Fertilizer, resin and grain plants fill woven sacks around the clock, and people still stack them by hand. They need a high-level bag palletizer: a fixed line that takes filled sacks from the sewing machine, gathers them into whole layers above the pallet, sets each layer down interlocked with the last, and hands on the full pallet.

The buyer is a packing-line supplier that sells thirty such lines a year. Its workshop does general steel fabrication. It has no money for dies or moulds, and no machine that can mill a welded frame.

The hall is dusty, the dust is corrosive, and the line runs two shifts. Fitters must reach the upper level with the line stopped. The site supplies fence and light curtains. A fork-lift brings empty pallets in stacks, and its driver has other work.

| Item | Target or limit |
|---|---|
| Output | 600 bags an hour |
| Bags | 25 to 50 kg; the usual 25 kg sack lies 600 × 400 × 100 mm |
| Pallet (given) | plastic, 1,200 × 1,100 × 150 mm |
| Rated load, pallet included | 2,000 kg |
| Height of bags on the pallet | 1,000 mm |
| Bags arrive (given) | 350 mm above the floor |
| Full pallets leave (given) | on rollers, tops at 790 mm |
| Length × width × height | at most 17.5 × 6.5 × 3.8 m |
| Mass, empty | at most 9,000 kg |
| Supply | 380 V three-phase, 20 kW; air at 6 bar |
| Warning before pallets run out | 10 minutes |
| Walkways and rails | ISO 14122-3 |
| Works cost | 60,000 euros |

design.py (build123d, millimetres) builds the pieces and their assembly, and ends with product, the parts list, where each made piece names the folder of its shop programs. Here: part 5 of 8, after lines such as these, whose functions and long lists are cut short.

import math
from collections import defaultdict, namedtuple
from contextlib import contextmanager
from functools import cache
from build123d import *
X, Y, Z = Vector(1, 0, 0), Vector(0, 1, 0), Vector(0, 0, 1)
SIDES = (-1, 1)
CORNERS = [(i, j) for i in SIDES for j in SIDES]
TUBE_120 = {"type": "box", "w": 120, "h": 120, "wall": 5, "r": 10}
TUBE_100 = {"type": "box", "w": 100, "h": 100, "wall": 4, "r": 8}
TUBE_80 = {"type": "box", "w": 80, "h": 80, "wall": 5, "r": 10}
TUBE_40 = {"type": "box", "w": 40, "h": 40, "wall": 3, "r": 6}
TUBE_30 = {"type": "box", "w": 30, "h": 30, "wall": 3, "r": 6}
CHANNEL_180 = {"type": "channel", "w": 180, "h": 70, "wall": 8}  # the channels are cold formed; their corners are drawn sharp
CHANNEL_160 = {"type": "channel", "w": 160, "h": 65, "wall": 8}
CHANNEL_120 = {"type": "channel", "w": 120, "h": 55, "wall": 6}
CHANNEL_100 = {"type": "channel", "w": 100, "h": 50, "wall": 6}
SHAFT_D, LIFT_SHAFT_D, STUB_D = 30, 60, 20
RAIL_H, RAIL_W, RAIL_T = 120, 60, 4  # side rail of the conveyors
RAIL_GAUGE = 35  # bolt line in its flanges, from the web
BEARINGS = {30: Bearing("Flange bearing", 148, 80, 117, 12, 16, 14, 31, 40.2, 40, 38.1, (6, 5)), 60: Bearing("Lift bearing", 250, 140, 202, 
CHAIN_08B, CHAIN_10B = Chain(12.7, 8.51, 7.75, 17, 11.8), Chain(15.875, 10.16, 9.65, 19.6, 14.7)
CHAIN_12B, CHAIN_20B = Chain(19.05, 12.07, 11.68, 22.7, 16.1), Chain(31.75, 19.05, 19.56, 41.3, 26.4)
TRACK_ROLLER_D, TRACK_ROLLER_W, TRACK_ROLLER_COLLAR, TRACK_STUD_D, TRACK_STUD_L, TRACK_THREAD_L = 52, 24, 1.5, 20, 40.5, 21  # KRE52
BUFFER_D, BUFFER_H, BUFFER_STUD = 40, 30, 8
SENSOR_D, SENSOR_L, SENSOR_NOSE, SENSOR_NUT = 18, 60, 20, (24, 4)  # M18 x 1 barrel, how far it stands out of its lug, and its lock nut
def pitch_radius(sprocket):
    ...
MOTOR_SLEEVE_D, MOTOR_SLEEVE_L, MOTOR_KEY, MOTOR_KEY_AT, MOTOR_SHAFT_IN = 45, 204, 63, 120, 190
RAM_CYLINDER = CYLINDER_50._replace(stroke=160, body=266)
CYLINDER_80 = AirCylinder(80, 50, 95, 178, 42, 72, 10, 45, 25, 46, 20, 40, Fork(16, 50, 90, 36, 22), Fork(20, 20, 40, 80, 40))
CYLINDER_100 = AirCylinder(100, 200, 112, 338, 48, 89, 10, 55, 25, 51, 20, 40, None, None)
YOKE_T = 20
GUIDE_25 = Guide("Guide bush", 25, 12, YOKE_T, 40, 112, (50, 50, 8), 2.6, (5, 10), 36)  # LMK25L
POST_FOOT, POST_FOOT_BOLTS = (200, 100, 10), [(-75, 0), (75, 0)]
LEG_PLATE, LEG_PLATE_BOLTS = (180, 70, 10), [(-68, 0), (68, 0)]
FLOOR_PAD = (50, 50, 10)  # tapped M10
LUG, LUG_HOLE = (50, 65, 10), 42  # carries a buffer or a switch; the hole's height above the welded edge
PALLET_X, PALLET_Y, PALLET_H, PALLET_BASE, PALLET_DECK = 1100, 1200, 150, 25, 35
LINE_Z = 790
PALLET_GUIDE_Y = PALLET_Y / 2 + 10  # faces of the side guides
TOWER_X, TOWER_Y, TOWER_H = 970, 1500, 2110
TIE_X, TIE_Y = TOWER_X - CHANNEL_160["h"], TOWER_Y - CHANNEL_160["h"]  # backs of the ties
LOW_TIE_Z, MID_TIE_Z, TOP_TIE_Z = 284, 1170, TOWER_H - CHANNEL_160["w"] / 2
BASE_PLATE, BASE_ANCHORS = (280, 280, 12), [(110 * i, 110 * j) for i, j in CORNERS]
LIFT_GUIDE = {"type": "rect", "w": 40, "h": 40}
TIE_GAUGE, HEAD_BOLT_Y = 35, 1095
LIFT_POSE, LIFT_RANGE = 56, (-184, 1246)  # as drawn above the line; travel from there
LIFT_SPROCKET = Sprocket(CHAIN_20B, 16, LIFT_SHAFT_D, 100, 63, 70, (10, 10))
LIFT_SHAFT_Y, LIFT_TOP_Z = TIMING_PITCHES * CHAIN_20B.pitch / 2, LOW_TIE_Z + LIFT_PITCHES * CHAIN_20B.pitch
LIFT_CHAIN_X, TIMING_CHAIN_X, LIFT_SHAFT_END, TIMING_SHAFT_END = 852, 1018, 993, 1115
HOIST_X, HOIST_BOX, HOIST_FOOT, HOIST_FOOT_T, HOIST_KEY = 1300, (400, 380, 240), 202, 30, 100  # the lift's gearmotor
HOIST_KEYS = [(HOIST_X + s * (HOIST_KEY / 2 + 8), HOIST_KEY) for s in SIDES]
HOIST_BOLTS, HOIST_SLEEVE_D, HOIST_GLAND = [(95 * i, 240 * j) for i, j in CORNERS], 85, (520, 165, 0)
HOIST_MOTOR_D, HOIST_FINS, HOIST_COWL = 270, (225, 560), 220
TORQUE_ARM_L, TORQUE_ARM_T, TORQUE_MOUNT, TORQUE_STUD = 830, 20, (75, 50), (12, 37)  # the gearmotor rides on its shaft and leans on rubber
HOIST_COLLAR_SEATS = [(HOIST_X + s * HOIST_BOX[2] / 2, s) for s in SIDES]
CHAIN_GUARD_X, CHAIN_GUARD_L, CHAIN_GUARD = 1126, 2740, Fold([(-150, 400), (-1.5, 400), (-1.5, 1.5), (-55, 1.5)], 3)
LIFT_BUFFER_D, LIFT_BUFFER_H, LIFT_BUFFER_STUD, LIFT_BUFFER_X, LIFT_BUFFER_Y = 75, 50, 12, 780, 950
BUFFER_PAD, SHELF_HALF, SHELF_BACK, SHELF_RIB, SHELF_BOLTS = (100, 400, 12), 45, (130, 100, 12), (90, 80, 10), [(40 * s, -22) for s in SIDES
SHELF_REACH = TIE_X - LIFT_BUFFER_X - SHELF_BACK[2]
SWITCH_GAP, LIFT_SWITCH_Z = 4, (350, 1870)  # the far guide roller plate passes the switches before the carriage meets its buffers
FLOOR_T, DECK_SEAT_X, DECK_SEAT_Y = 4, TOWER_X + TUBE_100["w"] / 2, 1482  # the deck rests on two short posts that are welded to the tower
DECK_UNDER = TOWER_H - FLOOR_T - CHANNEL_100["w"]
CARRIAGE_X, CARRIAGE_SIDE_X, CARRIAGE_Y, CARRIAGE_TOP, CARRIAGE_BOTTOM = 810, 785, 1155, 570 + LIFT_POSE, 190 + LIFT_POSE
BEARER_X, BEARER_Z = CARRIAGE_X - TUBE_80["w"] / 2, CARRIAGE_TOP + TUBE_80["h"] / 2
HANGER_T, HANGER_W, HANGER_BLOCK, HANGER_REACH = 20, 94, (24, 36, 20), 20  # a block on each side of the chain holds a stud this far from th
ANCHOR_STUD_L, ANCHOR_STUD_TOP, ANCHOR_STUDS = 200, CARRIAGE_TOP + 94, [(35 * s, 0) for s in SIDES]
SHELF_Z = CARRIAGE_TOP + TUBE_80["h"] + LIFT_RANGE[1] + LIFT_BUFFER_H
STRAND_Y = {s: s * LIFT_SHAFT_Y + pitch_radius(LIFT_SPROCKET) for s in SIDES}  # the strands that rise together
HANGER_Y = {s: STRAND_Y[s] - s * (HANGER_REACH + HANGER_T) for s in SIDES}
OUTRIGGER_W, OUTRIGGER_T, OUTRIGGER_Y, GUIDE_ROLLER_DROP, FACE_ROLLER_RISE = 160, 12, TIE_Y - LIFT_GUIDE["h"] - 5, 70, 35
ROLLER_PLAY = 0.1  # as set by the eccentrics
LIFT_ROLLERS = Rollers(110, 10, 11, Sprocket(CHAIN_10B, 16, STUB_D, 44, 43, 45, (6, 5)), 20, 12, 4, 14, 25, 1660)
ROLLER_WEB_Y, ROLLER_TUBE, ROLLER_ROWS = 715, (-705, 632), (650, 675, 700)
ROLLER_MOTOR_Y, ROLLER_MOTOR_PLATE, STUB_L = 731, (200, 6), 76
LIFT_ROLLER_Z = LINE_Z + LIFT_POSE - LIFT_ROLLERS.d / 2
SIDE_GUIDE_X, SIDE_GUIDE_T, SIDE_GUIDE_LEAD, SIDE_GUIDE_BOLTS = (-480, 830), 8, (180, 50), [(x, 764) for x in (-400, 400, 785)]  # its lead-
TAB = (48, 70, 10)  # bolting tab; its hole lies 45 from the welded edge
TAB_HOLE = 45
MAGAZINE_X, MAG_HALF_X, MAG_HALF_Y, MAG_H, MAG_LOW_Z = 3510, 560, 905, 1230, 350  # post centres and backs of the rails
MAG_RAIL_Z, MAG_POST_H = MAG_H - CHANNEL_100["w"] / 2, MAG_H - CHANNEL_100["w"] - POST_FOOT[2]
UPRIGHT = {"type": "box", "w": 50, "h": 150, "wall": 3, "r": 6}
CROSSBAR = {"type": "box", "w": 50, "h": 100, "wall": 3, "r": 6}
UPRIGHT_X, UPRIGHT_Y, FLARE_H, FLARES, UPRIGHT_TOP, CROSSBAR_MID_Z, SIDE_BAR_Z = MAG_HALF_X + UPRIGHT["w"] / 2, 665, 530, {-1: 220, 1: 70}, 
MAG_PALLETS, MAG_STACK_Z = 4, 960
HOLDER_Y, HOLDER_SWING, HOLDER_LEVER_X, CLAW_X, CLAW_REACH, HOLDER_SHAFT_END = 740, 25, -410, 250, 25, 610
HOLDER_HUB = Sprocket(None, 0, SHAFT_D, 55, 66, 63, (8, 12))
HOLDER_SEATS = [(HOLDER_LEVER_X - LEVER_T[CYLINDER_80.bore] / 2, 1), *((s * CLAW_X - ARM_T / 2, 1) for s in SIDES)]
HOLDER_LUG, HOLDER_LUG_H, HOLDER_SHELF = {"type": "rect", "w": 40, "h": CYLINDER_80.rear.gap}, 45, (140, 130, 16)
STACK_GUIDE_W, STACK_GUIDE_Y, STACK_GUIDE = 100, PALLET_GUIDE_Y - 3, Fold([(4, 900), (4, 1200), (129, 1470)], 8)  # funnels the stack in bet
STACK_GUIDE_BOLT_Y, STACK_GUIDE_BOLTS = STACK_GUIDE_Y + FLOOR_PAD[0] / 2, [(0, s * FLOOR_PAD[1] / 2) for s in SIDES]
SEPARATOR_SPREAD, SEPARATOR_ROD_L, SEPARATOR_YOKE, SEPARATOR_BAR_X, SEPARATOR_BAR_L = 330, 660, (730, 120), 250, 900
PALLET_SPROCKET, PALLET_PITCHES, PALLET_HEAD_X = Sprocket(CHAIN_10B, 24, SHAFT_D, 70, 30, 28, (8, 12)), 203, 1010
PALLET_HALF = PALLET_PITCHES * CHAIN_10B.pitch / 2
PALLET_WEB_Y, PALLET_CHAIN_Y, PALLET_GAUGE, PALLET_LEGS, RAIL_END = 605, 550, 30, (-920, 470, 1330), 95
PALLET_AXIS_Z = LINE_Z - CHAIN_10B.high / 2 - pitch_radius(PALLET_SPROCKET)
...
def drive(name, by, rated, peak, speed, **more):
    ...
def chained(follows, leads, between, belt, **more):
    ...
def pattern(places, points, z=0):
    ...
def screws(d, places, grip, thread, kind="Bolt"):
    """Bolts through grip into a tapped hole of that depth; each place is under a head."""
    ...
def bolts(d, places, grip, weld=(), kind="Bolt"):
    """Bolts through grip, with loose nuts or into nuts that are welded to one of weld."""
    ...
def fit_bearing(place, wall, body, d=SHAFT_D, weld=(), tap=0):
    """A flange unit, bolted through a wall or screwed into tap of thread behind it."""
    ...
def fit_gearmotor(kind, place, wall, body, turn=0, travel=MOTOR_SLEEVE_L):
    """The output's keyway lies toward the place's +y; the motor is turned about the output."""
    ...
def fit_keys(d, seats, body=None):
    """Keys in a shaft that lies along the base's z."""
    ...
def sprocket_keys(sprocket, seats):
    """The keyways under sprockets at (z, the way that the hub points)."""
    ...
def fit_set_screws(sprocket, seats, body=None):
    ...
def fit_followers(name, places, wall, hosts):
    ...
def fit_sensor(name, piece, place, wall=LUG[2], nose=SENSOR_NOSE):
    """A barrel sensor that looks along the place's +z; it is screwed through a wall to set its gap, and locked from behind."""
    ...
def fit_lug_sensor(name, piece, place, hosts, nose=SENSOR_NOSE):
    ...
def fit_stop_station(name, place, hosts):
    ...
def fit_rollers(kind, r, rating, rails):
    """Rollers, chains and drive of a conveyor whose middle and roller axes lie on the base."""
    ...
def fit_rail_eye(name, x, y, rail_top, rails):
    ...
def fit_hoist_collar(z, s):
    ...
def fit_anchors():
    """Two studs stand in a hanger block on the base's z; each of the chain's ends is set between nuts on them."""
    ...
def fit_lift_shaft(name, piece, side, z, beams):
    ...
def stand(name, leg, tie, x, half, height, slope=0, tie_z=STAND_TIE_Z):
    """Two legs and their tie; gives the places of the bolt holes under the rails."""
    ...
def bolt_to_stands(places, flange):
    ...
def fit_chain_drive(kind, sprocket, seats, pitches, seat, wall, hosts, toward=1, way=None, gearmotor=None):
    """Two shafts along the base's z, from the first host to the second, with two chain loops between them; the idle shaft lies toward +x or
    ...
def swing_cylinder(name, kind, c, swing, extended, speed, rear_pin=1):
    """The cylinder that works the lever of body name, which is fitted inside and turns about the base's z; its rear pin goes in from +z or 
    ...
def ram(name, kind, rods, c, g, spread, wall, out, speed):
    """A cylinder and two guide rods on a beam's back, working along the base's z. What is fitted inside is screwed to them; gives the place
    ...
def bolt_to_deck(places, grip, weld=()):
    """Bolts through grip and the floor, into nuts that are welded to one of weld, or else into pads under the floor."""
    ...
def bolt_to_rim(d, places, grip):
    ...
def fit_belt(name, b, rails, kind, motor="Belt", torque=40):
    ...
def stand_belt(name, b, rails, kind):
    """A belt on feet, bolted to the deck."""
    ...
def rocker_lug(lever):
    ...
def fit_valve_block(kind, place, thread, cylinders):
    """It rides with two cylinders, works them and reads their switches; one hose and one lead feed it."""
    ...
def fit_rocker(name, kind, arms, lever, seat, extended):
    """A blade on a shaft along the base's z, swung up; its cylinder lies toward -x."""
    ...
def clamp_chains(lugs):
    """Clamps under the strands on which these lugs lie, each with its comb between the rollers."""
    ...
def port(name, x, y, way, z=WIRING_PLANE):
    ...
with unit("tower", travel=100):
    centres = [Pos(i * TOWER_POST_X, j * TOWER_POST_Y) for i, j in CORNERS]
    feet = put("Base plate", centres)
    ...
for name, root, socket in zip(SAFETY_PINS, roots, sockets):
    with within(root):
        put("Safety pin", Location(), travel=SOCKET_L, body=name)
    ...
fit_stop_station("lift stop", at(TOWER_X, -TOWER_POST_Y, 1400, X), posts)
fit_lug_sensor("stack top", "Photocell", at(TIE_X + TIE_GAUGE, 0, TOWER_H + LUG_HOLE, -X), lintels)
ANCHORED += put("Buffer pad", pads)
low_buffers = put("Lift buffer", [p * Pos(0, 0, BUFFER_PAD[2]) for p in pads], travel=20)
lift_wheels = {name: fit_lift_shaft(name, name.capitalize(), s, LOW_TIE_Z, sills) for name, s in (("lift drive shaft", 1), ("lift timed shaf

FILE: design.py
with unit("lift carriage", travel=2000, body="lift"):
    z = CARRIAGE_BOTTOM + CHANNEL_100["w"] / 2
    low_sides = put("Carriage low side", [beam(0, s * CARRIAGE_Y, z, Y * s) for s in SIDES])
    low_ends = put("Carriage low end", [beam(s * (CARRIAGE_X - CHANNEL_100["h"]), 0, z, X * s) for s in SIDES], weld=low_sides)
    struts = put("Carriage strut", [at(i * CARRIAGE_X, j * (CARRIAGE_Y - CHANNEL_100["w"] / 2), CARRIAGE_BOTTOM + CHANNEL_100["w"], Z, X * -i) for i, j in CORNERS], weld=low_ends)
    z = CARRIAGE_TOP - CHANNEL_120["w"] / 2
    ends = put("Carriage end", [beam(s * (CARRIAGE_X - CHANNEL_120["h"]), 0, z, X * s) for s in SIDES], weld=struts)
    sides = put("Carriage side", [beam(0, s * CARRIAGE_Y, z, Y * s) for s in SIDES], weld=ends)
    bearers = put("Carriage bearer", [at(s * BEARER_X, 0, BEARER_Z, Y) for s in SIDES], weld=ends)
    hangers = put("Chain hanger", [at(i * LIFT_CHAIN_X, HANGER_Y[j] + j * HANGER_T * (i == j), CARRIAGE_TOP, Y * -i) for i, j in CORNERS], weld=bearers + ends)
    put("Hanger block", pattern([at(i * LIFT_CHAIN_X, STRAND_Y[j], CARRIAGE_TOP, Z, Y * j) for i, j in CORNERS], ANCHOR_STUDS), own=Y, weld=hangers)
    both = [Rot(0, 0, a) for a in (0, 180)]
    outriggers = put("Outrigger", [t * at(0, (CARRIAGE_Y + OUTRIGGER_Y) / 2, CARRIAGE_TOP) for t in both], weld=sides)
    plates = [t * at(0, OUTRIGGER_Y, CARRIAGE_TOP - GUIDE_ROLLER_DROP, Y) for t in both]
    carriers = put("Guide roller plate", [p * Pos(0, 0, -OUTRIGGER_T) for p in plates], own=Z, weld=outriggers)
    lugs = [t * at(-TRACK_ROLLER_COLLAR - TRACK_ROLLER_W / 2, TIE_Y - LIFT_GUIDE["h"] - TRACK_ROLLER_D / 2 - ROLLER_PLAY, CARRIAGE_TOP + OUTRIGGER_T + FACE_ROLLER_RISE, X) for t in both]
    carriers += put("Face roller lug", [p * Pos(0, 0, -OUTRIGGER_T) for p in lugs], weld=outriggers)
    with within(Pos(0, 0, LIFT_ROLLER_Z)):
        rails = put("Lift rail", [beam(0, s * ROLLER_WEB_Y, -LIFT_ROLLERS.rail_drop, Y * s) for s in SIDES], weld=bearers)
        put("Lift motor plate", at(roller_stations(LIFT_ROLLERS)[LIFT_ROLLERS.driven], ROLLER_MOTOR_Y, -LIFT_ROLLERS.drop * CHAIN_10B.pitch, -Y), Y, weld=rails)
        lift_rollers = fit_rollers("Lift", LIFT_ROLLERS, (97, 190, 522), rails)
        fit_rail_eye("pallet centred", -PALLET_X / 2, ROLLER_WEB_Y + RAIL_GAUGE, RAIL_H / 2 - LIFT_ROLLERS.rail_drop, rails)
        for s in SIDES:
            seats = [Pos(x, s * y, RAIL_H / 2 - LIFT_ROLLERS.rail_drop) for x, y in SIDE_GUIDE_BOLTS]
            feet = weld_on("Belt foot", [p * beam(0, s * BELT_FOOT_GAUGE, BELT_FOOT["w"] / 2, Y * -s) for p in seats], rails, X)
            put("Lift side guide", at(0, 0, seats[0].position.Z + BELT_FOOT["w"] + SIDE_GUIDE_T * (s < 0), Z * s, Y * s))
            bolts(10, [p * Pos(0, 0, BELT_FOOT["w"] + SIDE_GUIDE_T) for p in seats], SIDE_GUIDE_T + BELT_FOOT["wall"], feet)
    fit_followers("guide", lugs + pattern(plates, [(s * ((LIFT_GUIDE["w"] + TRACK_ROLLER_D) / 2 + ROLLER_PLAY), 0) for s in SIDES]), OUTRIGGER_T, carriers)
    anchors = []
    for i, j in CORNERS:
        with within(Pos(i * LIFT_CHAIN_X, STRAND_Y[j])):
            anchors.append(fit_anchors())
high_buffers = []
for k, (i, j) in enumerate(CORNERS):
    with within(at(i * LIFT_BUFFER_X, j * LIFT_BUFFER_Y, SHELF_Z, -Z, X * i)):
        back = at(0, SHELF_REACH + SHELF_BACK[2], -SHELF_BACK[1] / 2, -Y, -Z)
        with unit(f"top stop {k + 1}", -Y, 100):
            shelf = put("Buffer shelf", Pos(0, 0, -BUFFER_PAD[2]))
            put("Shelf rib", at(-SHELF_RIB[2] / 2, SHELF_REACH, -BUFFER_PAD[2], X, -Z), -Z, weld=shelf + put("Shelf back", back, Y, weld=shelf))
            high_buffers += put("Lift buffer", Location(), travel=20)
        bolts(12, pattern(back, SHELF_BOLTS, SHELF_BACK[2]), SHELF_BACK[2] + CHANNEL_160["wall"], lintels, "Flange bolt")
fit_lug_sensor("lift down", "Proximity switch", at(OUTRIGGER_W / 2 + SWITCH_GAP + SENSOR_NOSE, TIE_Y - LUG_HOLE, LIFT_SWITCH_Z[0], -X, -Y), ties + guides)
fit_lug_sensor("lift up", "Proximity switch", at(LIFT_GUIDE["w"] / 2 + LUG_HOLE, TIE_Y - LUG[2], LIFT_SWITCH_Z[1], -Y, X), guides, TIE_Y - LUG[2] - OUTRIGGER_Y - SWITCH_GAP)
stop("lift", LIFT_RANGE[0], low_ends[0], low_buffers[0])
stop("lift", LIFT_RANGE[1], bearers[0], high_buffers[0])

for name, s in (("far top shaft", 1), ("near top shaft", -1)):
    lift_wheels[name] = fit_lift_shaft(name, "Lift top shaft", s, LIFT_TOP_Z, lintels)
chains = put("Lift chain", [at(i * LIFT_CHAIN_X, j * LIFT_SHAFT_Y, LOW_TIE_Z, X, -Y) for i, j in CORNERS], wound=True)
timing, = put("Cross chain", at(TIMING_CHAIN_X, -LIFT_SHAFT_Y, LOW_TIE_Z, X), wound=True)
ANCHORED += put("Chain guard", at(CHAIN_GUARD_X, 0, 0, -Y), X, 500)

hoist_axis = at(0, LIFT_SHAFT_Y, LOW_TIE_Z, X, -Y)
with within(hoist_axis, "lift drive shaft"):
    fit_hoist_collar(*HOIST_COLLAR_SEATS[0])
    fit_keys(LIFT_SHAFT_D, HOIST_KEYS)
with within(Pos(HOIST_X, LIFT_SHAFT_Y)), unit("lift drive", X):
    ANCHORED += put("Buffer pad", at(0, TORQUE_ARM_L, 0, Z, X))
    put("Torque mount", Pos(0, TORQUE_ARM_L, BUFFER_PAD[2]), travel=20)
    put("Torque arm", Pos(0, 0, LOW_TIE_Z - HOIST_FOOT - TORQUE_ARM_T))
    put("Lock nut M12", Pos(0, TORQUE_ARM_L, LOW_TIE_Z - HOIST_FOOT), travel=30)
    hoist = [copy_of("Lift gearmotor", at(0, 0, LOW_TIE_Z, X)), copy_of("Lift gearmotor output", at(0, 0, LOW_TIE_Z, X, -Y), "lift drive shaft")]
    now["steps"].append({"put": hoist, "from": direction(Z), "travel": 100})
    bolts(20, pattern(at(0, 0, LOW_TIE_Z - HOIST_FOOT - TORQUE_ARM_T, -Z), HOIST_BOLTS), HOIST_FOOT_T + TORQUE_ARM_T)
    PORTS["lift"] = "frame", WHERE[hoist[0]] * at(*HOIST_GLAND, X)
    PORTS["lift encoder"] = "frame", WHERE[hoist[0]] * at(HOIST_FINS[1] + HOIST_COWL, 0, 0, X)
with within(hoist_axis, "lift drive shaft"):
    fit_hoist_collar(*HOIST_COLLAR_SEATS[1])
drive("lift", hoist, 28000, 45000, 250, brake=True)

for (i, j), chain, pair in zip(CORNERS, chains, anchors):
    top, low = ("far top shaft", "lift drive shaft") if j > 0 else ("near top shaft", "lift timed shaft")
    for anchor in pair:
        chained(low, "lift", [lift_wheels[low][i > 0], anchor], chain, ratio=math.degrees(1 / pitch_radius(LIFT_SPROCKET)))
    chained(top, low, [lift_wheels[top][i > 0], lift_wheels[low][i > 0]], chain, ratio=1)
chained("lift timed shaft", "lift drive shaft", [lift_wheels["lift timed shaft"][2], lift_wheels["lift drive shaft"][2]], timing, ratio=1)

# ---------------------------------------------------------------- Magazine and pallet conveyors

with within(Pos(MAGAZINE_X, 0)), unit("magazine", travel=100):
    holders = {"near holder": at(0, -HOLDER_Y, MAG_RAIL_Z, X), "far holder": at(0, HOLDER_Y, MAG_RAIL_Z, -X)}
    linkage, pivot = Pos(0, 0, HOLDER_LEVER_X) * Rot(0, 0, 90), cylinder_pivot(CYLINDER_80, HOLDER_SWING)
    under = MAG_LOW_Z - CHANNEL_100["w"] / 2
    feet = put("Post foot", [at(i * MAG_HALF_X, j * MAG_HALF_Y, 0, Z, X) for i, j in CORNERS])
    ANCHORED += feet
    posts = put("Magazine post", [at(i * MAG_HALF_X, j * MAG_HALF_Y, POST_FOOT[2]) for i, j in CORNERS], weld=feet)
    put("Magazine low side rail", [beam(0, s * MAG_HALF_Y, MAG_LOW_Z, Y * s) for s in SIDES], weld=posts)
    rails = put("Magazine low cross rail", [beam(s * MAG_HALF_X, 0, MAG_LOW_Z, X * s) for s in SIDES], weld=posts)
    put("Separator beam", at(0, 0, under, X, -Z), -Z, 100, weld=rails)
    shelves = put("Holder shelf", [h * at(-pivot.Y + 30 - HOLDER_SHELF[1] / 2, pivot.X - HOLDER_LUG_H, HOLDER_SHELF[0] / 2 + TUBE_100["w"] / 2 - MAG_HALF_X, -Y, X) for h in holders.values()], weld=posts)
    put("Holder lug", [h * linkage * at(pivot.X, pivot.Y, 0, -X) for h in holders.values()], weld=shelves)
    sides = put("Magazine side rail", [beam(0, s * MAG_HALF_Y, MAG_RAIL_Z, Y * s) for s in SIDES], weld=posts)
    holder_rails = put("Magazine cross rail", [beam(s * MAG_HALF_X, 0, MAG_RAIL_Z, X * s) for s in SIDES], weld=sides)
    flares = [n for s, piece in ((-1, "Front flare"), (1, "Back flare")) for n in put(piece, [Pos(s * UPRIGHT_X, j * UPRIGHT_Y, MAG_H) * Rot(0, s * flare_angle(s), 0) for j in SIDES], weld=holder_rails)]
    upright_x = {s: s * (UPRIGHT_X + FLARES[s]) for s in SIDES}
    uprights = put("Magazine upright", [at(upright_x[i], j * UPRIGHT_Y, MAG_H + FLARE_H) for i, j in CORNERS], weld=flares)
    middle = put("Magazine middle bar", at(upright_x[1], 0, CROSSBAR_MID_Z, Y), weld=uprights)
    uprights = uprights + put("Magazine mullion", at(upright_x[1], 0, CROSSBAR_MID_Z + CROSSBAR["h"] / 2), weld=middle)
    tops = put("Magazine top bar", [at(upright_x[s], 0, UPRIGHT_TOP - CROSSBAR["h"] / 2, Y) for s in SIDES], weld=uprights)
    put("Magazine back bar", at(0, UPRIGHT_Y + (UPRIGHT["h"] - CROSSBAR["w"]) / 2, UPRIGHT_TOP - CROSSBAR["h"] / 2, X), weld=tops)
    side_bars = put("Magazine side bar", [at(0, s * (UPRIGHT_Y + (UPRIGHT["h"] + TUBE_40["h"]) / 2), SIDE_BAR_Z, X, Y * s) for s in SIDES], own=Y, weld=flares)
    # The eye calls for pallets while three are left, on which the fork-lift sets the new stack down above the side bar.
    with within(Pos(0, UPRIGHT_Y + (UPRIGHT["h"] + TUBE_40["h"]) / 2)):
        stalk = put("End stop post", Pos(-LUG_HOLE - TUBE_40["w"] / 2, 0, SIDE_BAR_Z + TUBE_40["h"] / 2), weld=side_bars)
        fit_lug_sensor("magazine low", "Photocell", at(0, 0, MAG_STACK_Z + (MAG_PALLETS - 0.5) * PALLET_H, -Y, X), stalk)
    with within(Pos(0, 0, under)), ram("separator", "Separator", "Separator", CYLINDER_100, GUIDE_25, SEPARATOR_SPREAD, CHANNEL_160["wall"], 0, 100) as yoke:
        table = put("Separator yoke", yoke)
        put("Separator bar", [yoke * at(s * SEPARATOR_BAR_X, 0, YOKE_T + TUBE_40["h"] / 2, Y) for s in SIDES], weld=table)
    fit_stop_station("magazine stop", at(MAG_HALF_X + TUBE_100["w"] / 2, -MAG_HALF_Y, 1000, X), posts)

with within(Pos(PALLET_HEAD_X + PALLET_HALF, 0)):
    heads = [p for k, x in enumerate(PALLET_LEGS) for p in stand(f"pallet line stand {k + 1}", "Pallet line leg", "Pallet line tie", x, PALLET_WEB_Y + PALLET_GAUGE, STAND_H)]
    bed, rails = LINE_Z - CHAIN_10B.high, []
    for s, piece in ((-1, "Near pallet rail"), (1, "Far pallet rail")):
        with unit(piece.lower(), X, 3600):
            rail = put(piece, beam(0, s * PALLET_WEB_Y, PALLET_AXIS_Z, Y * s))
            rails += rail
            put("Wear angle", at(0, s * PALLET_WEB_Y, bed - WEAR_STRIP["w"], X * -s, Y * -s), weld=rail)
            put("Line guide", beam(0, s * PALLET_GUIDE_Y, PALLET_AXIS_Z + CHANNEL_100["w"] / 2, Y * s), weld=rail)
            put("Wear strip", [at(0, s * WEAR_STRIP_Y, bed - WEAR_STRIP["w"] / 2, X * end, Y * -s) for end in SIDES])
            seats = [at(x, s * (PALLET_WEB_Y - WEAR_GAUGE), bed) for x in WEAR_SCREWS]
            put("Large washer", seats, travel=20)
            screws(6, [p * Pos(0, 0, LARGE_WASHER[2] + WEAR_PLAY * (abs(x) == WEAR_SLIDING)) for x, p in zip(WEAR_SCREWS, seats)], LARGE_WASHER[2] + WEAR_STRIP["w"], WEAR_ANGLE["wall"] + 3)
            if s > 0:
                fit_rail_eye("pallet waiting", PALLET_EYE_X, PALLET_WEB_Y + 40, PALLET_AXIS_Z + CHANNEL_100["w"] / 2, rail)
    bolt_to_stands(heads, CHANNEL_100["wall"])
    with within(at(-PALLET_HALF, 0, PALLET_AXIS_Z, Y, -Z)):
        motor, _, pallet_chains = fit_chain_drive("Pallet", PALLET_SPROCKET, PALLET_SEATS, PALLET_PITCHES, PALLET_WEB_Y + CHANNEL_100["wall"], CHANNEL_100["wall"], rails, way=-Y, gearmotor="Plate")
    drive("pallet drive shaft", motor, 74, 150, 470)

with within(Pos(MAGAZINE_X, 0)):
    for k, (i, j) in enumerate(CORNERS):
        face = i * (MAG_HALF_X - FLOOR_PAD[2])
        pads = pattern(at(face, j * STACK_GUIDE_BOLT_Y, MAG_RAIL_Z, X * i), STACK_GUIDE_BOLTS)
        with unit(f"stack guide {k + 1}", X * -i, 100, side=Y * (-100 * j)):
            guide = put("Stack guide", at(face - i * STACK_GUIDE_W / 2, j * STACK_GUIDE_Y, 0, X * j))
            backs = [put("Floor pad", pad, X * i, weld=guide)[0] for pad in pads]
            put("Shelf rib", at(face, j * (STACK_GUIDE_Y + STACK_GUIDE.t), MAG_H - CHANNEL_100["w"] + 5 + SHELF_RIB[2] * (i == j), Z * (-i * j), Y * j), -Z, weld=guide + backs)
        screws(10, [pad * Pos(0, 0, FLOOR_PAD[2] + CHANNEL_100["wall"]) for pad in pads], CHANNEL_100["wall"], FLOOR_PAD[2])
    spares = put("Pallet", Pos(0, 0, MAG_STACK_Z), travel=1600, body="spare pallets")  # the claws are set into its openings
    for name, place in holders.items():
        with within(place * linkage), swing_cylinder(name, "Holder", CYLINDER_80, HOLDER_SWING, False, 60), within(linkage.inverse()):
            for k, (z, s) in enumerate(HOLDER_SEATS):
                with unit(f"{name} arm {k + 1}", -X if k else Y, 100, body=name):
                    put("Holder claw" if k else "Holder lever", Pos(0, 0, z) * Rot(0, 0, 0 if k else 90 + HOLDER_SWING / 2), -Z, weld=put("Holder hub", Pos(0, 0, z)))
            with unit(name + " shaft with keys", Z, 1400, body=name):
                put("Holder shaft", Location())
                fit_keys(SHAFT_D, sprocket_keys(HOLDER_HUB, HOLDER_SEATS))
            fit_set_screws(HOLDER_HUB, HOLDER_SEATS, name)
            for s in SIDES:
                fit_bearing(at(0, 0, s * (MAG_HALF_X + CHANNEL_100["wall"]), Z * s), CHANNEL_100["wall"], name, weld=holder_rails)

with within(Pos(DISCHARGE_X, 0)), unit("discharge conveyor", -X):
    heads = [p for k, x in enumerate(DISCHARGE_LEGS) for p in stand(f"discharge stand {k + 1}", "Pallet line leg", "Discharge tie", x, DISCHARGE_LEG_Y, STAND_H)]
    with within(Pos(0, 0, DISCHARGE_Z)):
        rails = put("Discharge rail", [beam(0, s * ROLLER_WEB_Y, -DISCHARGE_ROLLERS.rail_drop, Y * s) for s in SIDES])
        put("Discharge motor plate", at(roller_stations(DISCHARGE_ROLLERS)[DISCHARGE_ROLLERS.driven], ROLLER_MOTOR_Y, -DISCHARGE_ROLLERS.drop * CHAIN_08B.pitch, -Y), Y, weld=rails)
    bolt_to_stands(heads, RAIL_T)
    with within(Pos(0, 0, DISCHARGE_Z)):
        fit_rollers("Discharge", DISCHARGE_ROLLERS, (72, 145, 955), rails)
        for name, x in (("stack out", STACK_EYE_X), ("stack at end", END_EYE_X)):  # the last eye drops the brake, 150 before the last roller
            fit_rail_eye(name, x, DISCHARGE_LEG_Y, RAIL_H / 2 - DISCHARGE_ROLLERS.rail_drop, rails)

# ---------------------------------------------------------------- Deck, ladder and guardrails

gusset_bolts, half = [], TUBE_120["w"] / 2
corner_turns = {(-1, -1): 0, (1, -1): 90, (1, 1): 180, (-1, 1): 270}
columns = [(Pos(DECK_X[i > 0] - i * half, DECK_Y[j > 0] - j * half) * Rot(0, 0, turn), True) for (i, j), turn in corner_turns.items()]
columns += [(Pos(x, DECK_Y[j > 0] - j * half) * Rot(0, 0, 90 + 90 * j), False) for j in SIDES for x in SIDE_COLUMN_X[j]]
for k, (place, corner) in enumerate(columns):
    with within(place), unit(f"column {k + 1}"):
        foot = put("Base plate", Location())
        ANCHORED += foot
        column = put("Deck column", Pos(0, 0, BASE_PLATE[2]), weld=foot)
        put("Column cap", Pos(0, 0, DECK_UNDER - COLUMN_CAP_T), weld=column)
        if corner:
            put("Corner gusset", at(-half, -half, DECK_Z - FLOOR_T, -Y), weld=column)
            put("Corner gusset", at(-half - GUSSET_T, -half, DECK_Z - FLOOR_T, X), weld=column)
            gusset_bolts += [place * p for u in GUSSET_BOLTS for p in (at(u - half, -half - GUSSET_T, DECK_BEAM_Z, -Y), at(-half - GUSSET_T, u - half, DECK_BEAM_Z, -X))]
        else:
            put("Side gusset", at(0, -half, DECK_Z - FLOOR_T, -Y), weld=column)
            gusset_bolts += [place * at(s * (GUSSET_BOLTS[1] - half), -half - GUSSET_T, DECK_BEAM_Z, -Y) for s in SIDES]
with within(Pos(CENTRE_COLUMN)), unit("centre column"):
    foot = put("Post foot", Location())
    ANCHORED += foot
    put("Post foot", at(0, 0, DECK_UNDER - POST_FOOT[2], Z, X), weld=put("Centre column", Pos(0, 0, POST_FOOT[2]), weld=foot))

with unit("deck"):
    far = DECK_Y[1] - DECK_BEAM_W
    ends = put("Deck head beam", beam(DECK_X[0], sum(DECK_Y) / 2, DECK_BEAM_Z, X))
    rim = put("Deck far head beam", beam((DECK_X[0] + DECK_BEAM_W + DECK_SPLICE_X) / 2, DECK_Y[1], DECK_BEAM_Z, -Y), weld=ends)
    rim = rim + put("Deck far tail beam", beam((DECK_X[1] - DECK_BEAM_W + DECK_SPLICE_X) / 2, DECK_Y[1], DECK_BEAM_Z, -Y), weld=rim)
    ends = ends + put("Deck tail beam", beam(DECK_X[1], sum(DECK_Y) / 2, DECK_BEAM_Z, -X), weld=rim)
    rim = rim + put("Deck near head beam", beam((DECK_X[0] - NOTCH_X) / 2, DECK_Y[0], DECK_BEAM_Z, Y), weld=ends)
    rim = rim + put("Deck near tail beam", beam((DECK_X[1] + NOTCH_X) / 2, DECK_Y[0], DECK_BEAM_Z, Y), weld=ends)
    notch = put("Notch joist", [at(s * NOTCH_X, (DECK_Y[0] + far) / 2, DECK_BEAM_Z, Y, X * s) for s in SIDES], weld=rim)
    rim = rim + put("Notch beam", beam(0, NOTCH_Y, DECK_BEAM_Z, Y), weld=notch)
    joists = put("Joist", [beam(x - DECK_BEAM_W / 2, sum(DECK_Y) / 2, DECK_BEAM_Z, X) for x in JOIST_X], weld=rim)
    joists += put("Short joist", [beam(x - DECK_BEAM_W / 2, (NOTCH_Y + DECK_Y[1]) / 2, DECK_BEAM_Z, X) for x in SHORT_JOIST_X], weld=rim)
    joists += put("Centre joist", beam(CENTRE_COLUMN[0] - DECK_SEAT_X + NOTCH_X, (NOTCH_Y + DECK_Y[1]) / 2, DECK_BEAM_Z, X), weld=rim)
    floor = [put(f"Floor panel {letter}", Pos(*floor_corner(k), DECK_Z - FLOOR_T), weld=rim + joists)[0] for k, letter in enumerate("ABCDEFG")]
    kerbs = put("End kerb", beam(KERB_X[0], sum(KERB_Y) / 2, DECK_Z + KERB["w"] / 2, -X), weld=floor)
    put("Side kerb", beam(sum(KERB_X) / 2, KERB_Y[0], DECK_Z + KERB["w"] / 2, Y), weld=floor)
    for j, run in KERB_RUNS.items():
        x = DECK_X[1]
        for kind in run:
            kerbs += put(f"{kind} kerb", beam(x - KERB_L[kind] / 2, DECK_Y[j > 0] - j * KERB_INSET, DECK_Z + KERB["w"] / 2, Y * j), weld=floor + kerbs)
            x -= KERB_L[kind]
    y = DECK_Y[0] + KERB_INSET + (LANDING_BAY - TUBE_40["w"]) / 2  # the near kerb turns in at both ends; at the tail it leaves room to draw the flattener's gearmotor off its shaft
    put("Toe board", [at(x, y, DECK_Z + TOE_BOARD[0] / 2, way) for x, way in ((NOTCH_X, X), (DECK_X[1], -X))], weld=floor + kerbs)
bolt_to_rim(12, gusset_bolts, GUSSET_T)
bolts(10, pattern([at(*p, DECK_UNDER - POST_FOOT[2], -Z, X) for p in (CENTRE_COLUMN, *((s * DECK_SEAT_X, DECK_SEAT_Y) for s in SIDES))], POST_FOOT_BOLTS), POST_FOOT[2] + CHANNEL_100["wall"])

with within(Pos(DECK_X[1], LADDER_Y)):
    with unit("ladder", X):
        feet = put("Leg plate", [at(TUBE_40["w"] / 2, s * LADDER_W / 2, 0) for s in SIDES])
        ANCHORED += feet
        stiles = put("Ladder stile", [at(TUBE_40["w"] / 2, s * LADDER_W / 2, LEG_PLATE[2]) for s in SIDES], weld=feet)
        put("Ladder rung", [at(TUBE_40["w"] / 2, 0, (k + 1) * DECK_Z / (LADDER_RUNGS + 1), Y) for k in range(LADDER_RUNGS)], X, weld=stiles)
        tabs = [at(0, s * ((LADDER_W - TUBE_40["w"]) / 2 - TAB_HOLE), DECK_BEAM_Z, X, Y * -s) for s in SIDES]
        put("Bolting tab", tabs, weld=stiles)
        bays = [s * (LADDER_W + LANDING_BAY) / 2 for s in SIDES]
        rails = put("Landing rail", [at(TUBE_40["w"] / 2, y, DECK_Z + z, Y) for y in bays for z in LANDING_RAIL_Z], X, weld=stiles)
        rails += put("Toe board", [at((TUBE_40["w"] - TOE_BOARD[1]) / 2, y, DECK_Z + TOE_BOARD[0] / 2, X) for y in bays], X, weld=stiles)
        put("Landing post", [Pos(TUBE_40["w"] / 2, s * (LADDER_W / 2 + LANDING_BAY), DECK_Z) for s in SIDES], X, weld=rails)
        heel = (LADDER_W + TUBE_40["w"]) / 2
        pivots = [at(0, heel + HINGE_D / 2, DECK_Z + z, Z, X) for z in GATE_HINGE_Z]
        hinges = [put_pair("Gate hinge", "Gate hinge leaf", p, "gate", own=-X) for p in pivots]
        with within(Pos(-TUBE_30["w"] / 2, heel - TUBE_30["h"] - RUNG_L / 2, DECK_Z)), unit("gate", -X, 100, body="gate"):
            uprights = put("Ladder rung", [Pos(0, s * (RUNG_L + TUBE_30["h"]) / 2, sum(LANDING_RAIL_Z) / 2) for s in SIDES])
            put("Ladder rung", [at(0, 0, z, Y) for z in LANDING_RAIL_Z], X, weld=uprights)
        for name, z in zip(("gate", "gate top"), LANDING_RAIL_Z):  # one for each channel of the safety relay
            fit_lug_sensor(name, "Proximity switch", at(TUBE_40["w"] / 4, LUG_HOLE - RUNG_L / 2, DECK_Z + z, -X, Y), stiles, TUBE_40["w"] / 4 - SWITCH_GAP)
        SEAMS += [seam for fixed, leaf in hinges for seam in ((fixed, stiles), (leaf, uprights))]
        joint("gate", "hinge", pivots[0] * at(0, 0, 0, -Z), (0, GATE_SWING), holds_by=hinges[0])
        stop("gate", 0, uprights[0], stiles[0])
        stop("gate", GATE_SWING, *hinges[0][::-1])
    bolt_to_rim(10, [tab * Pos(0, 0, TAB[2]) for tab in tabs], TAB[2])

for name, runs in (("far guardrail", ("End", "Corner", "Far head", "Far tail")), ("near guardrail", ("Near head", "Near tail"))):
    posts, foot_bolts, handrails = [], [], []
    with unit(name):
        for run in runs:
            first, last, bays = Vector(GUARD_RUNS[run][0]), Vector(GUARD_RUNS[run][1]), GUARD_RUNS[run][2]
            along, spots = (last - first).normalized(), [first + (last - first) * (k / bays) for k in range(bays + 1)]
            for spot in spots[run not in GUARD_STARTS:]:
                if spot.X in GUARD_X and spot.Y in GUARD_Y:
                    place = Pos(spot.X, spot.Y, DECK_Z) * Rot(0, 0, corner_turns[SIDES[GUARD_X.index(spot.X)], SIDES[GUARD_Y.index(spot.Y)]])
                    foot, points = put("Guard corner foot", place), [(GUARD_CORNER_BOLT, 0), (0, GUARD_CORNER_BOLT)]
                else:
                    place = at(spot.X, spot.Y, DECK_Z, Z, Z.cross(along))
                    foot, points = put("Guard foot", place), [(s * GUARD_BOLT, 0) for s in SIDES]
                posts += put("Guard post", place * Pos(0, 0, GUARD_FOOT[2]), weld=foot)
                foot_bolts += pattern(place, points, GUARD_FOOT[2])
            put(f"{LIKE_BAYS.get(run, run)} knee rail", [at(spot.X, spot.Y, DECK_Z + GUARD_MID, along) for spot in spots[:-1]], weld=posts)
            handrails += put(f"{run} handrail", at(first.X, first.Y, DECK_Z + GUARD_H - TUBE_30["h"] / 2, along), weld=posts + handrails)
    bolt_to_deck(foot_bolts, GUARD_FOOT[2] + CHANNEL_100["wall"], ends + rim)

# ---------------------------------------------------------------- Bag line: belts, turner, flattener, incline

with within(Pos(PATTERNING_X, BAG_LINE_Y, DRUM_Z)):
    rails = stand_belt("patterning belt", WIDE_BELT, "Turning", "Wide")
    for name, x in zip(("row begun", "row complete"), ROW_EYE_X):
        fit_rail_eye(name, x - PATTERNING_X, web_y(WIDE_BELT) + RAIL_GAUGE, RAIL_H / 2, rails[1])
with within(Pos(TURNING_X, BAG_LINE_Y, DRUM_Z)):
    stand_belt("turning belt", WIDE_BELT, "Turning", "Wide")
with within(Pos(FLATTENER_X, BAG_LINE_Y, DRUM_Z) * Rot(0, 0, 180)):
    stand_belt("lower flattener belt", FLATTENER_BELT, "Flattener", "Flattener")

with within(Pos(0, BAG_LINE_Y)):
    soles = [at(x, s * TURNER_POST_Y, DRUM_Z + RAIL_H / 2) for x in TURNER_POST_X for s in SIDES]
    with unit("turner portal"):
        posts = put("Turner post", [p * Pos(0, 0, POST_FOOT[2]) for p in soles], weld=put("Post foot", soles))
        z = TURNER_TOP - CHANNEL_100["w"] / 2
        sides = put("Turner side beam", [beam(sum(TURNER_POST_X) / 2, s * (TURNER_POST_Y - TURNER_BEAM_INSET), z, Y * s) for s in SIDES], weld=posts)
        cross = put("Turner cross beam", [beam(x, 0, z, X * s) for s in SIDES for x in (TURNER_POST_X[s > 0] - s * TURNER_BEAM_INSET, TURNER_X + s * TURNER_BEARER_X)], weld=sides)
        put("Turner plate", Pos(TURNER_X, 0, TURNER_TOP), weld=cross)
        put("Bolting tab", at(TURNER_X + HOME_STOP[0], HOME_STOP[1], TURNER_TOP - CHANNEL_100["w"] - TAB_HOLE, Y, -Z), -Z, weld=cross)
        index = at(TURNER_X - INDEX_DISC[0] / 2 - SWITCH_GAP - SENSOR_NOSE - 2, 0, TURNER_TOP - CHANNEL_100["w"] - LUG_HOLE, X, -Z)
        with within(Pos(TURNER_X, 0)):
            flaps = {"near flap": at(0, -FLAP_Y, ROCKER_Z, -X), "far flap": at(0, FLAP_Y, ROCKER_Z, X)}
            joint("turner", "hinge", Pos(0, 0, TURNER_TOP), (0, 270))
            fit_bearing(at(0, 0, TURNER_TOP, -Z, X), 0, "turner", tap=TURNER_PLATE[2])
            with unit("turner head", -Z, 700, body="turner"):
                roof = put("Turner roof", Pos(0, 0, ROCKER_ROOF))
                spindle = put("Turner spindle", Pos(0, 0, TURNER_TOP + TURNER_PLATE[2]), weld=roof)
                put("Index cross", Pos(0, 0, index.position.Z - INDEX_DISC[2] / 2), travel=500, weld=spindle)
                put("Eye lug", [p * rocker_lug(FLAP_LEVER_X) for p in flaps.values()], -Z, weld=roof)
                put("Turner cheek", [at(s * HEAD_CHEEK_X, 0, ROCKER_Z, X * s) for s in SIDES], -Z, weld=roof)
                fit_valve_block("Turner", Pos(0, ROOF_VALVE_Y, ROCKER_ROOF + CHEEK_T), CHEEK_T, flaps)
                for name, place in flaps.items():
                    with within(place):
                        fit_rocker(name, "Flap", FLAP_ARM_X, FLAP_LEVER_X, HEAD_CHEEK_X + CHEEK_T, False)
            with within(Pos(0, 0, TURNER_TOP + TURNER_PLATE[2])):
                fit_keys(SHAFT_D, motor_key(0), "turner")
                drive("turner", fit_gearmotor("Turner", Location(), TURNER_PLATE[2], "turner", 180), 140, 250, 168, brake=True)
                with within(Pos(0, 0, MOTOR_SLEEVE_L), "turner"):
                    put("Spindle collar", Location())
                    put("Set screw M{}x{}".format(*COLLAR_SCREW), [at(s * (SPINDLE_COLLAR[0] / 2 - 1), 0, SPINDLE_COLLAR[1] / 2, X * s) for s in SIDES], own=Z, travel=20)
                    JOINS.append([*put("Spindle cap", Pos(0, 0, SPINDLE_COLLAR[1]), travel=20), *spindle, "press"])
        fit_lug_sensor("turner index", "Proximity switch", index, cross)
        fit_lug_sensor("turner home", "Proximity switch", Pos(TURNER_X, 0) * Rot(0, 0, HOME_ANGLE) * at(HOME_ARM_L + SWITCH_GAP + SENSOR_NOSE, 0, index.position.Z, -X, -Z), cross)
    bolts(10, pattern(soles, POST_FOOT_BOLTS, POST_FOOT[2]), POST_FOOT[2] + RAIL_T)
    for name, x in zip(("bag counter", "bag arriving"), TURNER_POST_X):  # a bag's tail leaves the second eye just before it is under the spindle
        fit_lug_sensor(name, "Photocell", at(x + TUBE_80["w"] / 2 + LUG_HOLE, TURNER_POST_Y - TUBE_80["h"] / 2 + TUBE_80["r"], BELT_TOP + 50, -Y, X), posts)

with within(Pos(PORTAL_X, BAG_LINE_Y)):
    beam_under, beam_top = (PORTAL_BEAM_Z + s * CHANNEL_100["w"] / 2 for s in SIDES)
    joint("flattener gap", "slide", Pos(0, 0, FRAME_TOP), (-FLATTENER_DOWN, beam_under - FRAME_TOP - SHOE_T), holds_by=["Height nut-1", "Height screw-1"])
    with unit("upper flattener", travel=600, body="flattener gap"):
        joint("flattener float", "slide", Pos(0, 0, FLOAT_Z), (0, FLATTENER_FLOAT), holds_by="load")  # either end can also rise alone
        pins = [at(i * SCREW_X, j * FLOAT_Y, FLOAT_Z, Y * j) for i, j in CORNERS]
        with within(body="flattener float"):
            with within(Pos(UPPER_X - PORTAL_X, 0, UPPER_DRUM_Z) * Rot(0, -FLATTENER_WEDGE, 0) * Rot(180, 0, 0)):
                rails = fit_belt("upper flattener belt", UPPER_BELT, "Flattener", "Flattener")
            for i, j in CORNERS:
                weld_on("Float lug", at(i * SCREW_X, j * (FLOAT_Y + SHOE_T + 2 * SHOE_PLAY - FLOAT_PIN[1] - FLOAT_LUG[2]), FLOAT_Z, Y * j, Z.rotate(Axis.Y, -FLATTENER_WEDGE) * i), rails[-j])
        with unit("hanger frame"):
            hangers = put("Flattener hanger", [at(s * SCREW_X, 0, FRAME_TOP, Y, -Z) for s in SIDES])
            put("Separator bar", [at(0, s * FRAME_BAR_Y, FRAME_TOP + TUBE_40["h"] / 2, X) for s in SIDES], weld=hangers)
            ears = put("Float ear", [p * Pos(0, 0, SHOE_PLAY) for p in pins], own=Z, weld=hangers)
        pins = put("Shoulder screw {}x{}".format(*FLOAT_PIN), [p * Pos(0, 0, SHOE_T + 2 * SHOE_PLAY) for p in pins], own=Z, travel=55, body="flattener float")
        for value in (0, FLATTENER_FLOAT):
            stop("flattener float", value, pins[0], ears[0])
        spindles = []
        for name, s in zip(("head screw", "tail screw"), SIDES):
            with unit(name):
                spindles += put("Height screw", Pos(s * SCREW_X, 0, FRAME_TOP - 30 + HEIGHT_SCREW_L))
                put("Nut M20", at(s * SCREW_X, 0, FRAME_TOP), -Z, 60)
            put("Nut M20", at(s * SCREW_X, 0, FRAME_TOP - CHANNEL_100["wall"], -Z), -Z, 55)
    soles = [at(i * PORTAL_POST[0], j * PORTAL_POST[1], DECK_Z) for i, j in CORNERS]
    with unit("flattener portal", travel=1200):
        feet = put("Post foot", soles)
        posts = [put("Portal short post" if i < j else "Portal post", p * Pos(0, 0, POST_FOOT[2]), weld=feet)[0] for (i, j), p in zip(CORNERS, soles)]
        sides = put("Turner cross beam", [beam(0, s * (PORTAL_POST[1] - TURNER_BEAM_INSET), PORTAL_BEAM_Z, Y * s) for s in SIDES], weld=posts)
        put("Portal end beam", [beam(s * (PORTAL_POST[0] - TURNER_BEAM_INSET), 0, PORTAL_BEAM_Z, X * s) for s in SIDES], weld=posts)
        screw_beams = put("Screw beam", [at(s * SCREW_X, 0, beam_top, Y, -Z) for s in SIDES], weld=sides)
        put("Portal top beam", at(PORTAL_POST[0], 0, PORTAL_TOP - CROSSBAR["w"] / 2, Y, X), weld=posts)
    bolt_to_deck(pattern(soles, POST_FOOT_BOLTS, POST_FOOT[2]), POST_FOOT[2])
    fit_stop_station("flattener stop", at(PORTAL_POST[0], PORTAL_POST[1] + TUBE_80["h"] / 2, 3050, Y), posts)
    with within(body="flattener gap"):
        shoes = put("Flattener shoe", [at(i * PORTAL_POST[0], j * PORTAL_POST[1], FRAME_TOP + SHOE_T * (i != j), Z * (i * j), Y * j) for i, j in CORNERS], travel=20)
        bolts(10, [Pos(i * x, j * y, FRAME_TOP + SHOE_T) for i, j in CORNERS for x, y in SHOE_BOLTS], SHOE_T + CHANNEL_100["wall"], hangers)
    stop("flattener gap", beam_under - FRAME_TOP - SHOE_T, shoes[0], sides[0])
    for name, s, screw in zip(("head handwheel", "tail handwheel"), SIDES, spindles):
        with within(Pos(s * SCREW_X, 0, beam_top)):
            joint(name, "hinge", Location())
            fit_bearing(Rot(0, 0, 90), CHANNEL_100["wall"], name, weld=screw_beams)
            with within(Pos(0, 0, BEARINGS[SHAFT_D].high), name):
                nut, = put("Height nut", Location())
                put("Handwheel", Pos(0, 0, HEIGHT_NUT[1] - HANDWHEEL_H / 2))
                put("Set screw M8x12", at(HANDWHEEL_HUB / 2, 0, HEIGHT_NUT[1] - HANDWHEEL_H / 2, X), X, 20)
        COUPLES.append({"follows": name, "drive": "flattener gap", "ratio": -360 / HEIGHT_SCREW_LEAD, "between": [nut, screw], "unit": True})  # each wheel is turned on its own, a turn at a time

with within(Pos(0, BAG_LINE_Y)), unit("incline", X):
    heads = [p for k, leg in enumerate(("tall", "middle", "short")) for p in stand(f"incline {leg} stand", f"Incline {leg} leg", "Incline tie", incline_seat(k).X,
                                                                                   web_y(INCLINE_BELT) + RAIL_GAUGE, incline_seat(k).Z, INCLINE_SLOPE, INCLINE_TIE_Z[k])]
    with within(Pos(INCLINE_X, 0, DRUM_Z) * Rot(0, INCLINE_SLOPE, 0)), unit("incline belt"):
        rails = fit_belt("incline belt", INCLINE_BELT, "Incline", "Incline", "Pusher", 59)
        fit_stop_station("infeed stop", at(4400, web_y(INCLINE_BELT) + RAIL_W, 0, Y), rails[1])
    bolt_to_stands(heads, RAIL_T)

# ---------------------------------------------------------------- Head frame, layer plates, squarers, transfer table

with unit("head frame", travel=1000):
    head_beams = put("Head near beam", beam(0, -HEAD_Y, HEAD_Z, Y)) + put("Head far beam", beam(0, HEAD_Y, HEAD_Z, -Y))
    put("Plate track", [beam(0, s * HEAD_INNER, PLATE_TRACK_Z, Y * -s) for s in SIDES], own=Y, weld=head_beams)
    buffers = [at(i * (PLATE_MIDDLE + end * (CARRIER_L / 2 + BUFFER_H) + PLATE_STROKE * (end > 0)), j * (HEAD_INNER - LUG_HOLE), PLATE_BUFFER_Z, X * (-i * end), Y * -j) for end in SIDES for i, j in CORNERS]
    put("Buffer lug", [p * Pos(0, 0, -LUG[2]) for p in buffers], own=Y, weld=head_beams)
    put("Head end beam", [beam(s * HEAD_X, 0, HEAD_Z, X * -s) for s in SIDES], own=-Y, weld=head_beams)
    tabs = [at(i * (TIE_X + TIE_GAUGE), j * HEAD_BOLT_Y, TOWER_H, Z, Y * j) for i, j in CORNERS]
    put("Bolting tab", tabs, own=Y, weld=head_beams)
    buffers = put("Buffer", buffers, own=Z, travel=30)
    lug_places = {}
    for name, s in (("left plate", -1), ("right plate", 1)):
        joint(name, "slide", at(s * PLATE_MIDDLE, 0, PLATE_TRACK_Z, X * s), (0, PLATE_STROKE))
        lug_places[name] = [at(PLATE_DRIVE_X + PLATE_GRIP[s], j * PLATE_CHAIN_Y, PLATE_SHAFT_Z - s * pitch_radius(PLATE_SPROCKET) + CHAIN_12B.high / 2, Z, Y * j) for j in SIDES]
        for j, lug in zip(SIDES, lug_places[name]):
            with unit(f"{name} {'near' if j < 0 else 'far'} carrier", Y * -j, 200, body=name):
                carrier = put("Plate carrier", at(s * PLATE_MIDDLE, j * CARRIER_Y, LAYER_TOP - LAYER_PLATE[2], X * -j, Y * -j))
                put("Chain lug", lug, Y * -j, weld=carrier)
                fit_followers("plate", [at(s * PLATE_MIDDLE + i * CARRIER_WHEEL_X, j * CARRIER_Y, PLATE_TRACK_Z, Y * j) for i in SIDES], CARRIER["wall"], carrier)
        stop(name, 0, *carrier, buffers[2 + s])
        stop(name, PLATE_STROKE, *carrier, buffers[6 + s])
    with within(at(PLATE_DRIVE_X, 0, PLATE_SHAFT_Z, -Y)):
        motor, wheels, chains = fit_chain_drive("Plate", PLATE_SPROCKET, PLATE_SEATS, PLATE_PITCHES, HEAD_Y, CHANNEL_180["wall"], head_beams[::-1])
    combs = {}
    for name, s in (("left plate", -1), ("right plate", 1)):
        with within(body=name):
            combs[name] = clamp_chains(lug_places[name][::-1])
            with within(Pos(s * PLATE_MIDDLE, 0, LAYER_TOP - LAYER_PLATE[2])):
                with unit(name):
                    sheet = put("Layer plate", Location())
                    put("Layer plate rib", [at(x, 0, -TUBE_30["h"] / 2, Y) for x in PLATE_RIB_X], -Z, weld=sheet)
                screws(8, pattern(Location(), PLATE_SCREWS, LAYER_PLATE[2]), LAYER_PLATE[2], CARRIER["wall"])
    for wheel, chain, left, right in zip(wheels, chains, *combs.values()):
        chained("plate drive shaft", "left plate", [wheel, left], chain, ratio=math.degrees(1 / pitch_radius(PLATE_SPROCKET)))
        chained("right plate", "plate drive shaft", [right, wheel], chain, ratio=math.radians(pitch_radius(PLATE_SPROCKET)))
    drive("left plate", motor, 1990, 3900, 600, brake=True)
    for name, x in zip(("plates shut", "plates open"), PLATE_SWITCH_X):
        fit_sensor(name, "Proximity switch", at(x, HEAD_INNER, PLATE_BUFFER_Z, -Y), CHANNEL_180["wall"], FOLLOWER_REACH - SWITCH_GAP)
    for name, x in zip(("plates nearly shut", "plates nearly open"), SLOW_SWITCH_X):
        with within(Pos(x, SLOW_SWITCH_Y, HEAD_TOP)):
            put("Switch bracket", Location())
            screws(8, pattern(Location(), SWITCH_BRACKET_BOLTS, SWITCH_BRACKET[2]), SWITCH_BRACKET[2], CHANNEL_180["wall"])
            fit_sensor(name, "Proximity switch", at(0, 0, 0, -Z), SWITCH_BRACKET[2], HEAD_TOP - LAYER_TOP - SWITCH_GAP)
    with within(at(JUNCTION_AT[0], -HEAD_Y, JUNCTION_AT[1], -Y)):
        put("Junction box", Location())
        screws(5, pattern(Location(), ear_screws(JUNCTION_BOX), 4), 4, 6)
        for name, s in zip(("plates nearly shut", "plates nearly open"), SIDES):
            port(name + " junction", -JUNCTION_BOX[0] / 2, s * LANE_PITCH, -X, LANE_PITCH)
        port("junction box", CLIP_X - JUNCTION_AT[0], -JUNCTION_BOX[1] / 2, -Y, JUNCTION_BOX[2] / 2)
bolts(10, [tab * Pos(0, 0, TAB[2]) for tab in tabs], TAB[2] + CHANNEL_160["wall"], lintels)

for name, turn in (("left squarer", 0), ("right squarer", 180)):
    with within(Rot(0, 0, turn)):
        with unit(name + " frame"):
            cheek_z = HEAD_TOP + TUBE_40["h"]
            bearers = put("Shaft cover", at(SQUARER_ROOT_X, 0, HEAD_TOP, -Y)) + put("Squarer bearer", at(SQUARER_BEARER_X, 0, HEAD_TOP + TUBE_40["h"] / 2, Y))
            tabs = [at(SQUARER_TAB_X, s * (HEAD_Y - HEAD_GAUGE), HEAD_TOP, Z, -X) for s in SIDES]
            put("Bolting tab", tabs, weld=bearers)
            cheeks = put("Squarer cheek", [at(SQUARER_ROOT_X, s * SQUARER_Y + SQUARER_CHEEK[2] * (s > 0), cheek_z, -Y) for s in SIDES], weld=bearers)
            put("Squarer beam", beam(SQUARER_BEAM_X, 0, SQUARER_Z, -X), weld=cheeks)
            ties = put("Squarer tie", [at(SQUARER_ROOT_X + u, 0, cheek_z + v, Y) for u, v in SQUARER_TIES], Y, 1200, weld=cheeks)
            with within(at(SQUARER_BEAM_X, 0, SQUARER_Z, X)), ram(name, "Ram", "Ram", RAM_CYLINDER, GUIDE_25, SQUARER_SPREAD, CHANNEL_100["wall"], SQUARER_OUT, 200) as yoke:
                wall = put("Squarer wall", yoke * at(0, 0, YOKE_T + SQUARER_WALL_D, X, -Z))
                put("Squarer yoke", yoke, -Z, weld=wall)
                put("Squarer guide yoke", [yoke * Pos(s * SQUARER_SPREAD, 0) for s in SIDES], -Z, weld=wall)
        for tie, (u, v) in zip(ties, SQUARER_TIES):
            JOINS += [[plug, tie, "press"] for plug in put("Tube plug", [at(SQUARER_ROOT_X + u, s * SQUARER_TIE_END, cheek_z + v, Y * s) for s in SIDES], own=Z, travel=20)]
        bolts(10, [tab * Pos(0, 0, TAB[2]) for tab in tabs], TAB[2] + CHANNEL_180["wall"], head_beams)
        bolts(10, [Pos(SQUARER_ROOT_X + COVER_BOLT, s * (HEAD_Y - HEAD_GAUGE), HEAD_TOP + SHAFT_COVER.t) for s in SIDES], SHAFT_COVER.t + CHANNEL_180["wall"], head_beams)

with unit("transfer table"):
    outer = TRANSFER_X + TRANSFER_CHEEK_T
    cheeks = put("Transfer cheek", [at(x, TRANSFER_CHEEK_Y[1], DECK_Z, X) for x in (-outer, TRANSFER_X)])
    ribs = put("Transfer rib", [at(0, y, HEAD_TOP - TUBE_30["h"] / 2, X) for y in TRANSFER_RIB_Y], weld=cheeks)
    put("Transfer plate", Pos(0, sum(TRANSFER_Y) / 2, HEAD_TOP), weld=ribs + cheeks)
    put("Transfer flare", Pos(TRANSFER_X, TRANSFER_CHEEK_Y[1], TRANSFER_FLARE_Z[0]), weld=cheeks)
    head_tabs = [at(s * (outer + TAB_HOLE), HEAD_Y - HEAD_GAUGE, HEAD_TOP, Z, X * s) for s in SIDES]
    deck_tabs = [at(s * (TRANSFER_X - TAB_HOLE), TRANSFER_TAB_Y, DECK_Z, Z, X * -s) for s in SIDES]
    tabs = put("Bolting tab", head_tabs + deck_tabs, weld=cheeks)
    end_stop = put("End stop", beam(END_STOP_D - TRANSFER_X, sum(END_STOP_Y) / 2, END_STOP_UNDER + END_STOP_H / 2, -X), weld=cheeks)
    sole = at(TUBE_40["w"] / 2 - TRANSFER_X, END_STOP_Y[1] - TUBE_40["w"] / 2, DECK_Z, Z, X)
    put("Leg plate", sole, -Z, weld=put("End stop post", sole * Pos(0, 0, LEG_PLATE[2]), -Z, weld=end_stop))
    for k, y in enumerate(TRANSFER_ROLLER_Y):
        put_pair("Transfer roller axle", "Transfer roller", at(0, y, TRANSFER_ROLLER_Z, X), f"transfer roller {k + 1}", own=-Y, travel=70)
        joint(f"transfer roller {k + 1}", "hinge", at(0, y, TRANSFER_ROLLER_Z, X))
    screws(8, [at(s * outer, y, TRANSFER_ROLLER_Z, X * s) for y in TRANSFER_ROLLER_Y for s in SIDES], TRANSFER_CHEEK_T, 14)
bolts(10, [tab * Pos(0, 0, TAB[2]) for tab in head_tabs], TAB[2] + CHANNEL_180["wall"], head_beams)
bolt_to_deck([tab * at(0, 0, -FLOOR_T, -Z) for tab in deck_tabs], TAB[2], tabs)
bolt_to_deck(pattern(sole, LEG_PLATE_BOLTS, LEG_PLATE[2]), LEG_PLATE[2])

# ---------------------------------------------------------------- Pusher bridge, carriage, blade and top press

front_soles, back_soles = ([at(s * BRIDGE_POST_X, y, z) for s in SIDES] for y, z in zip(BRIDGE_POST_Y, (HEAD_TOP, DECK_Z)))
stay_soles = [at(s * PROP_X, LIFT_SHAFT_Y, TOWER_H, Z, X) for s in SIDES]
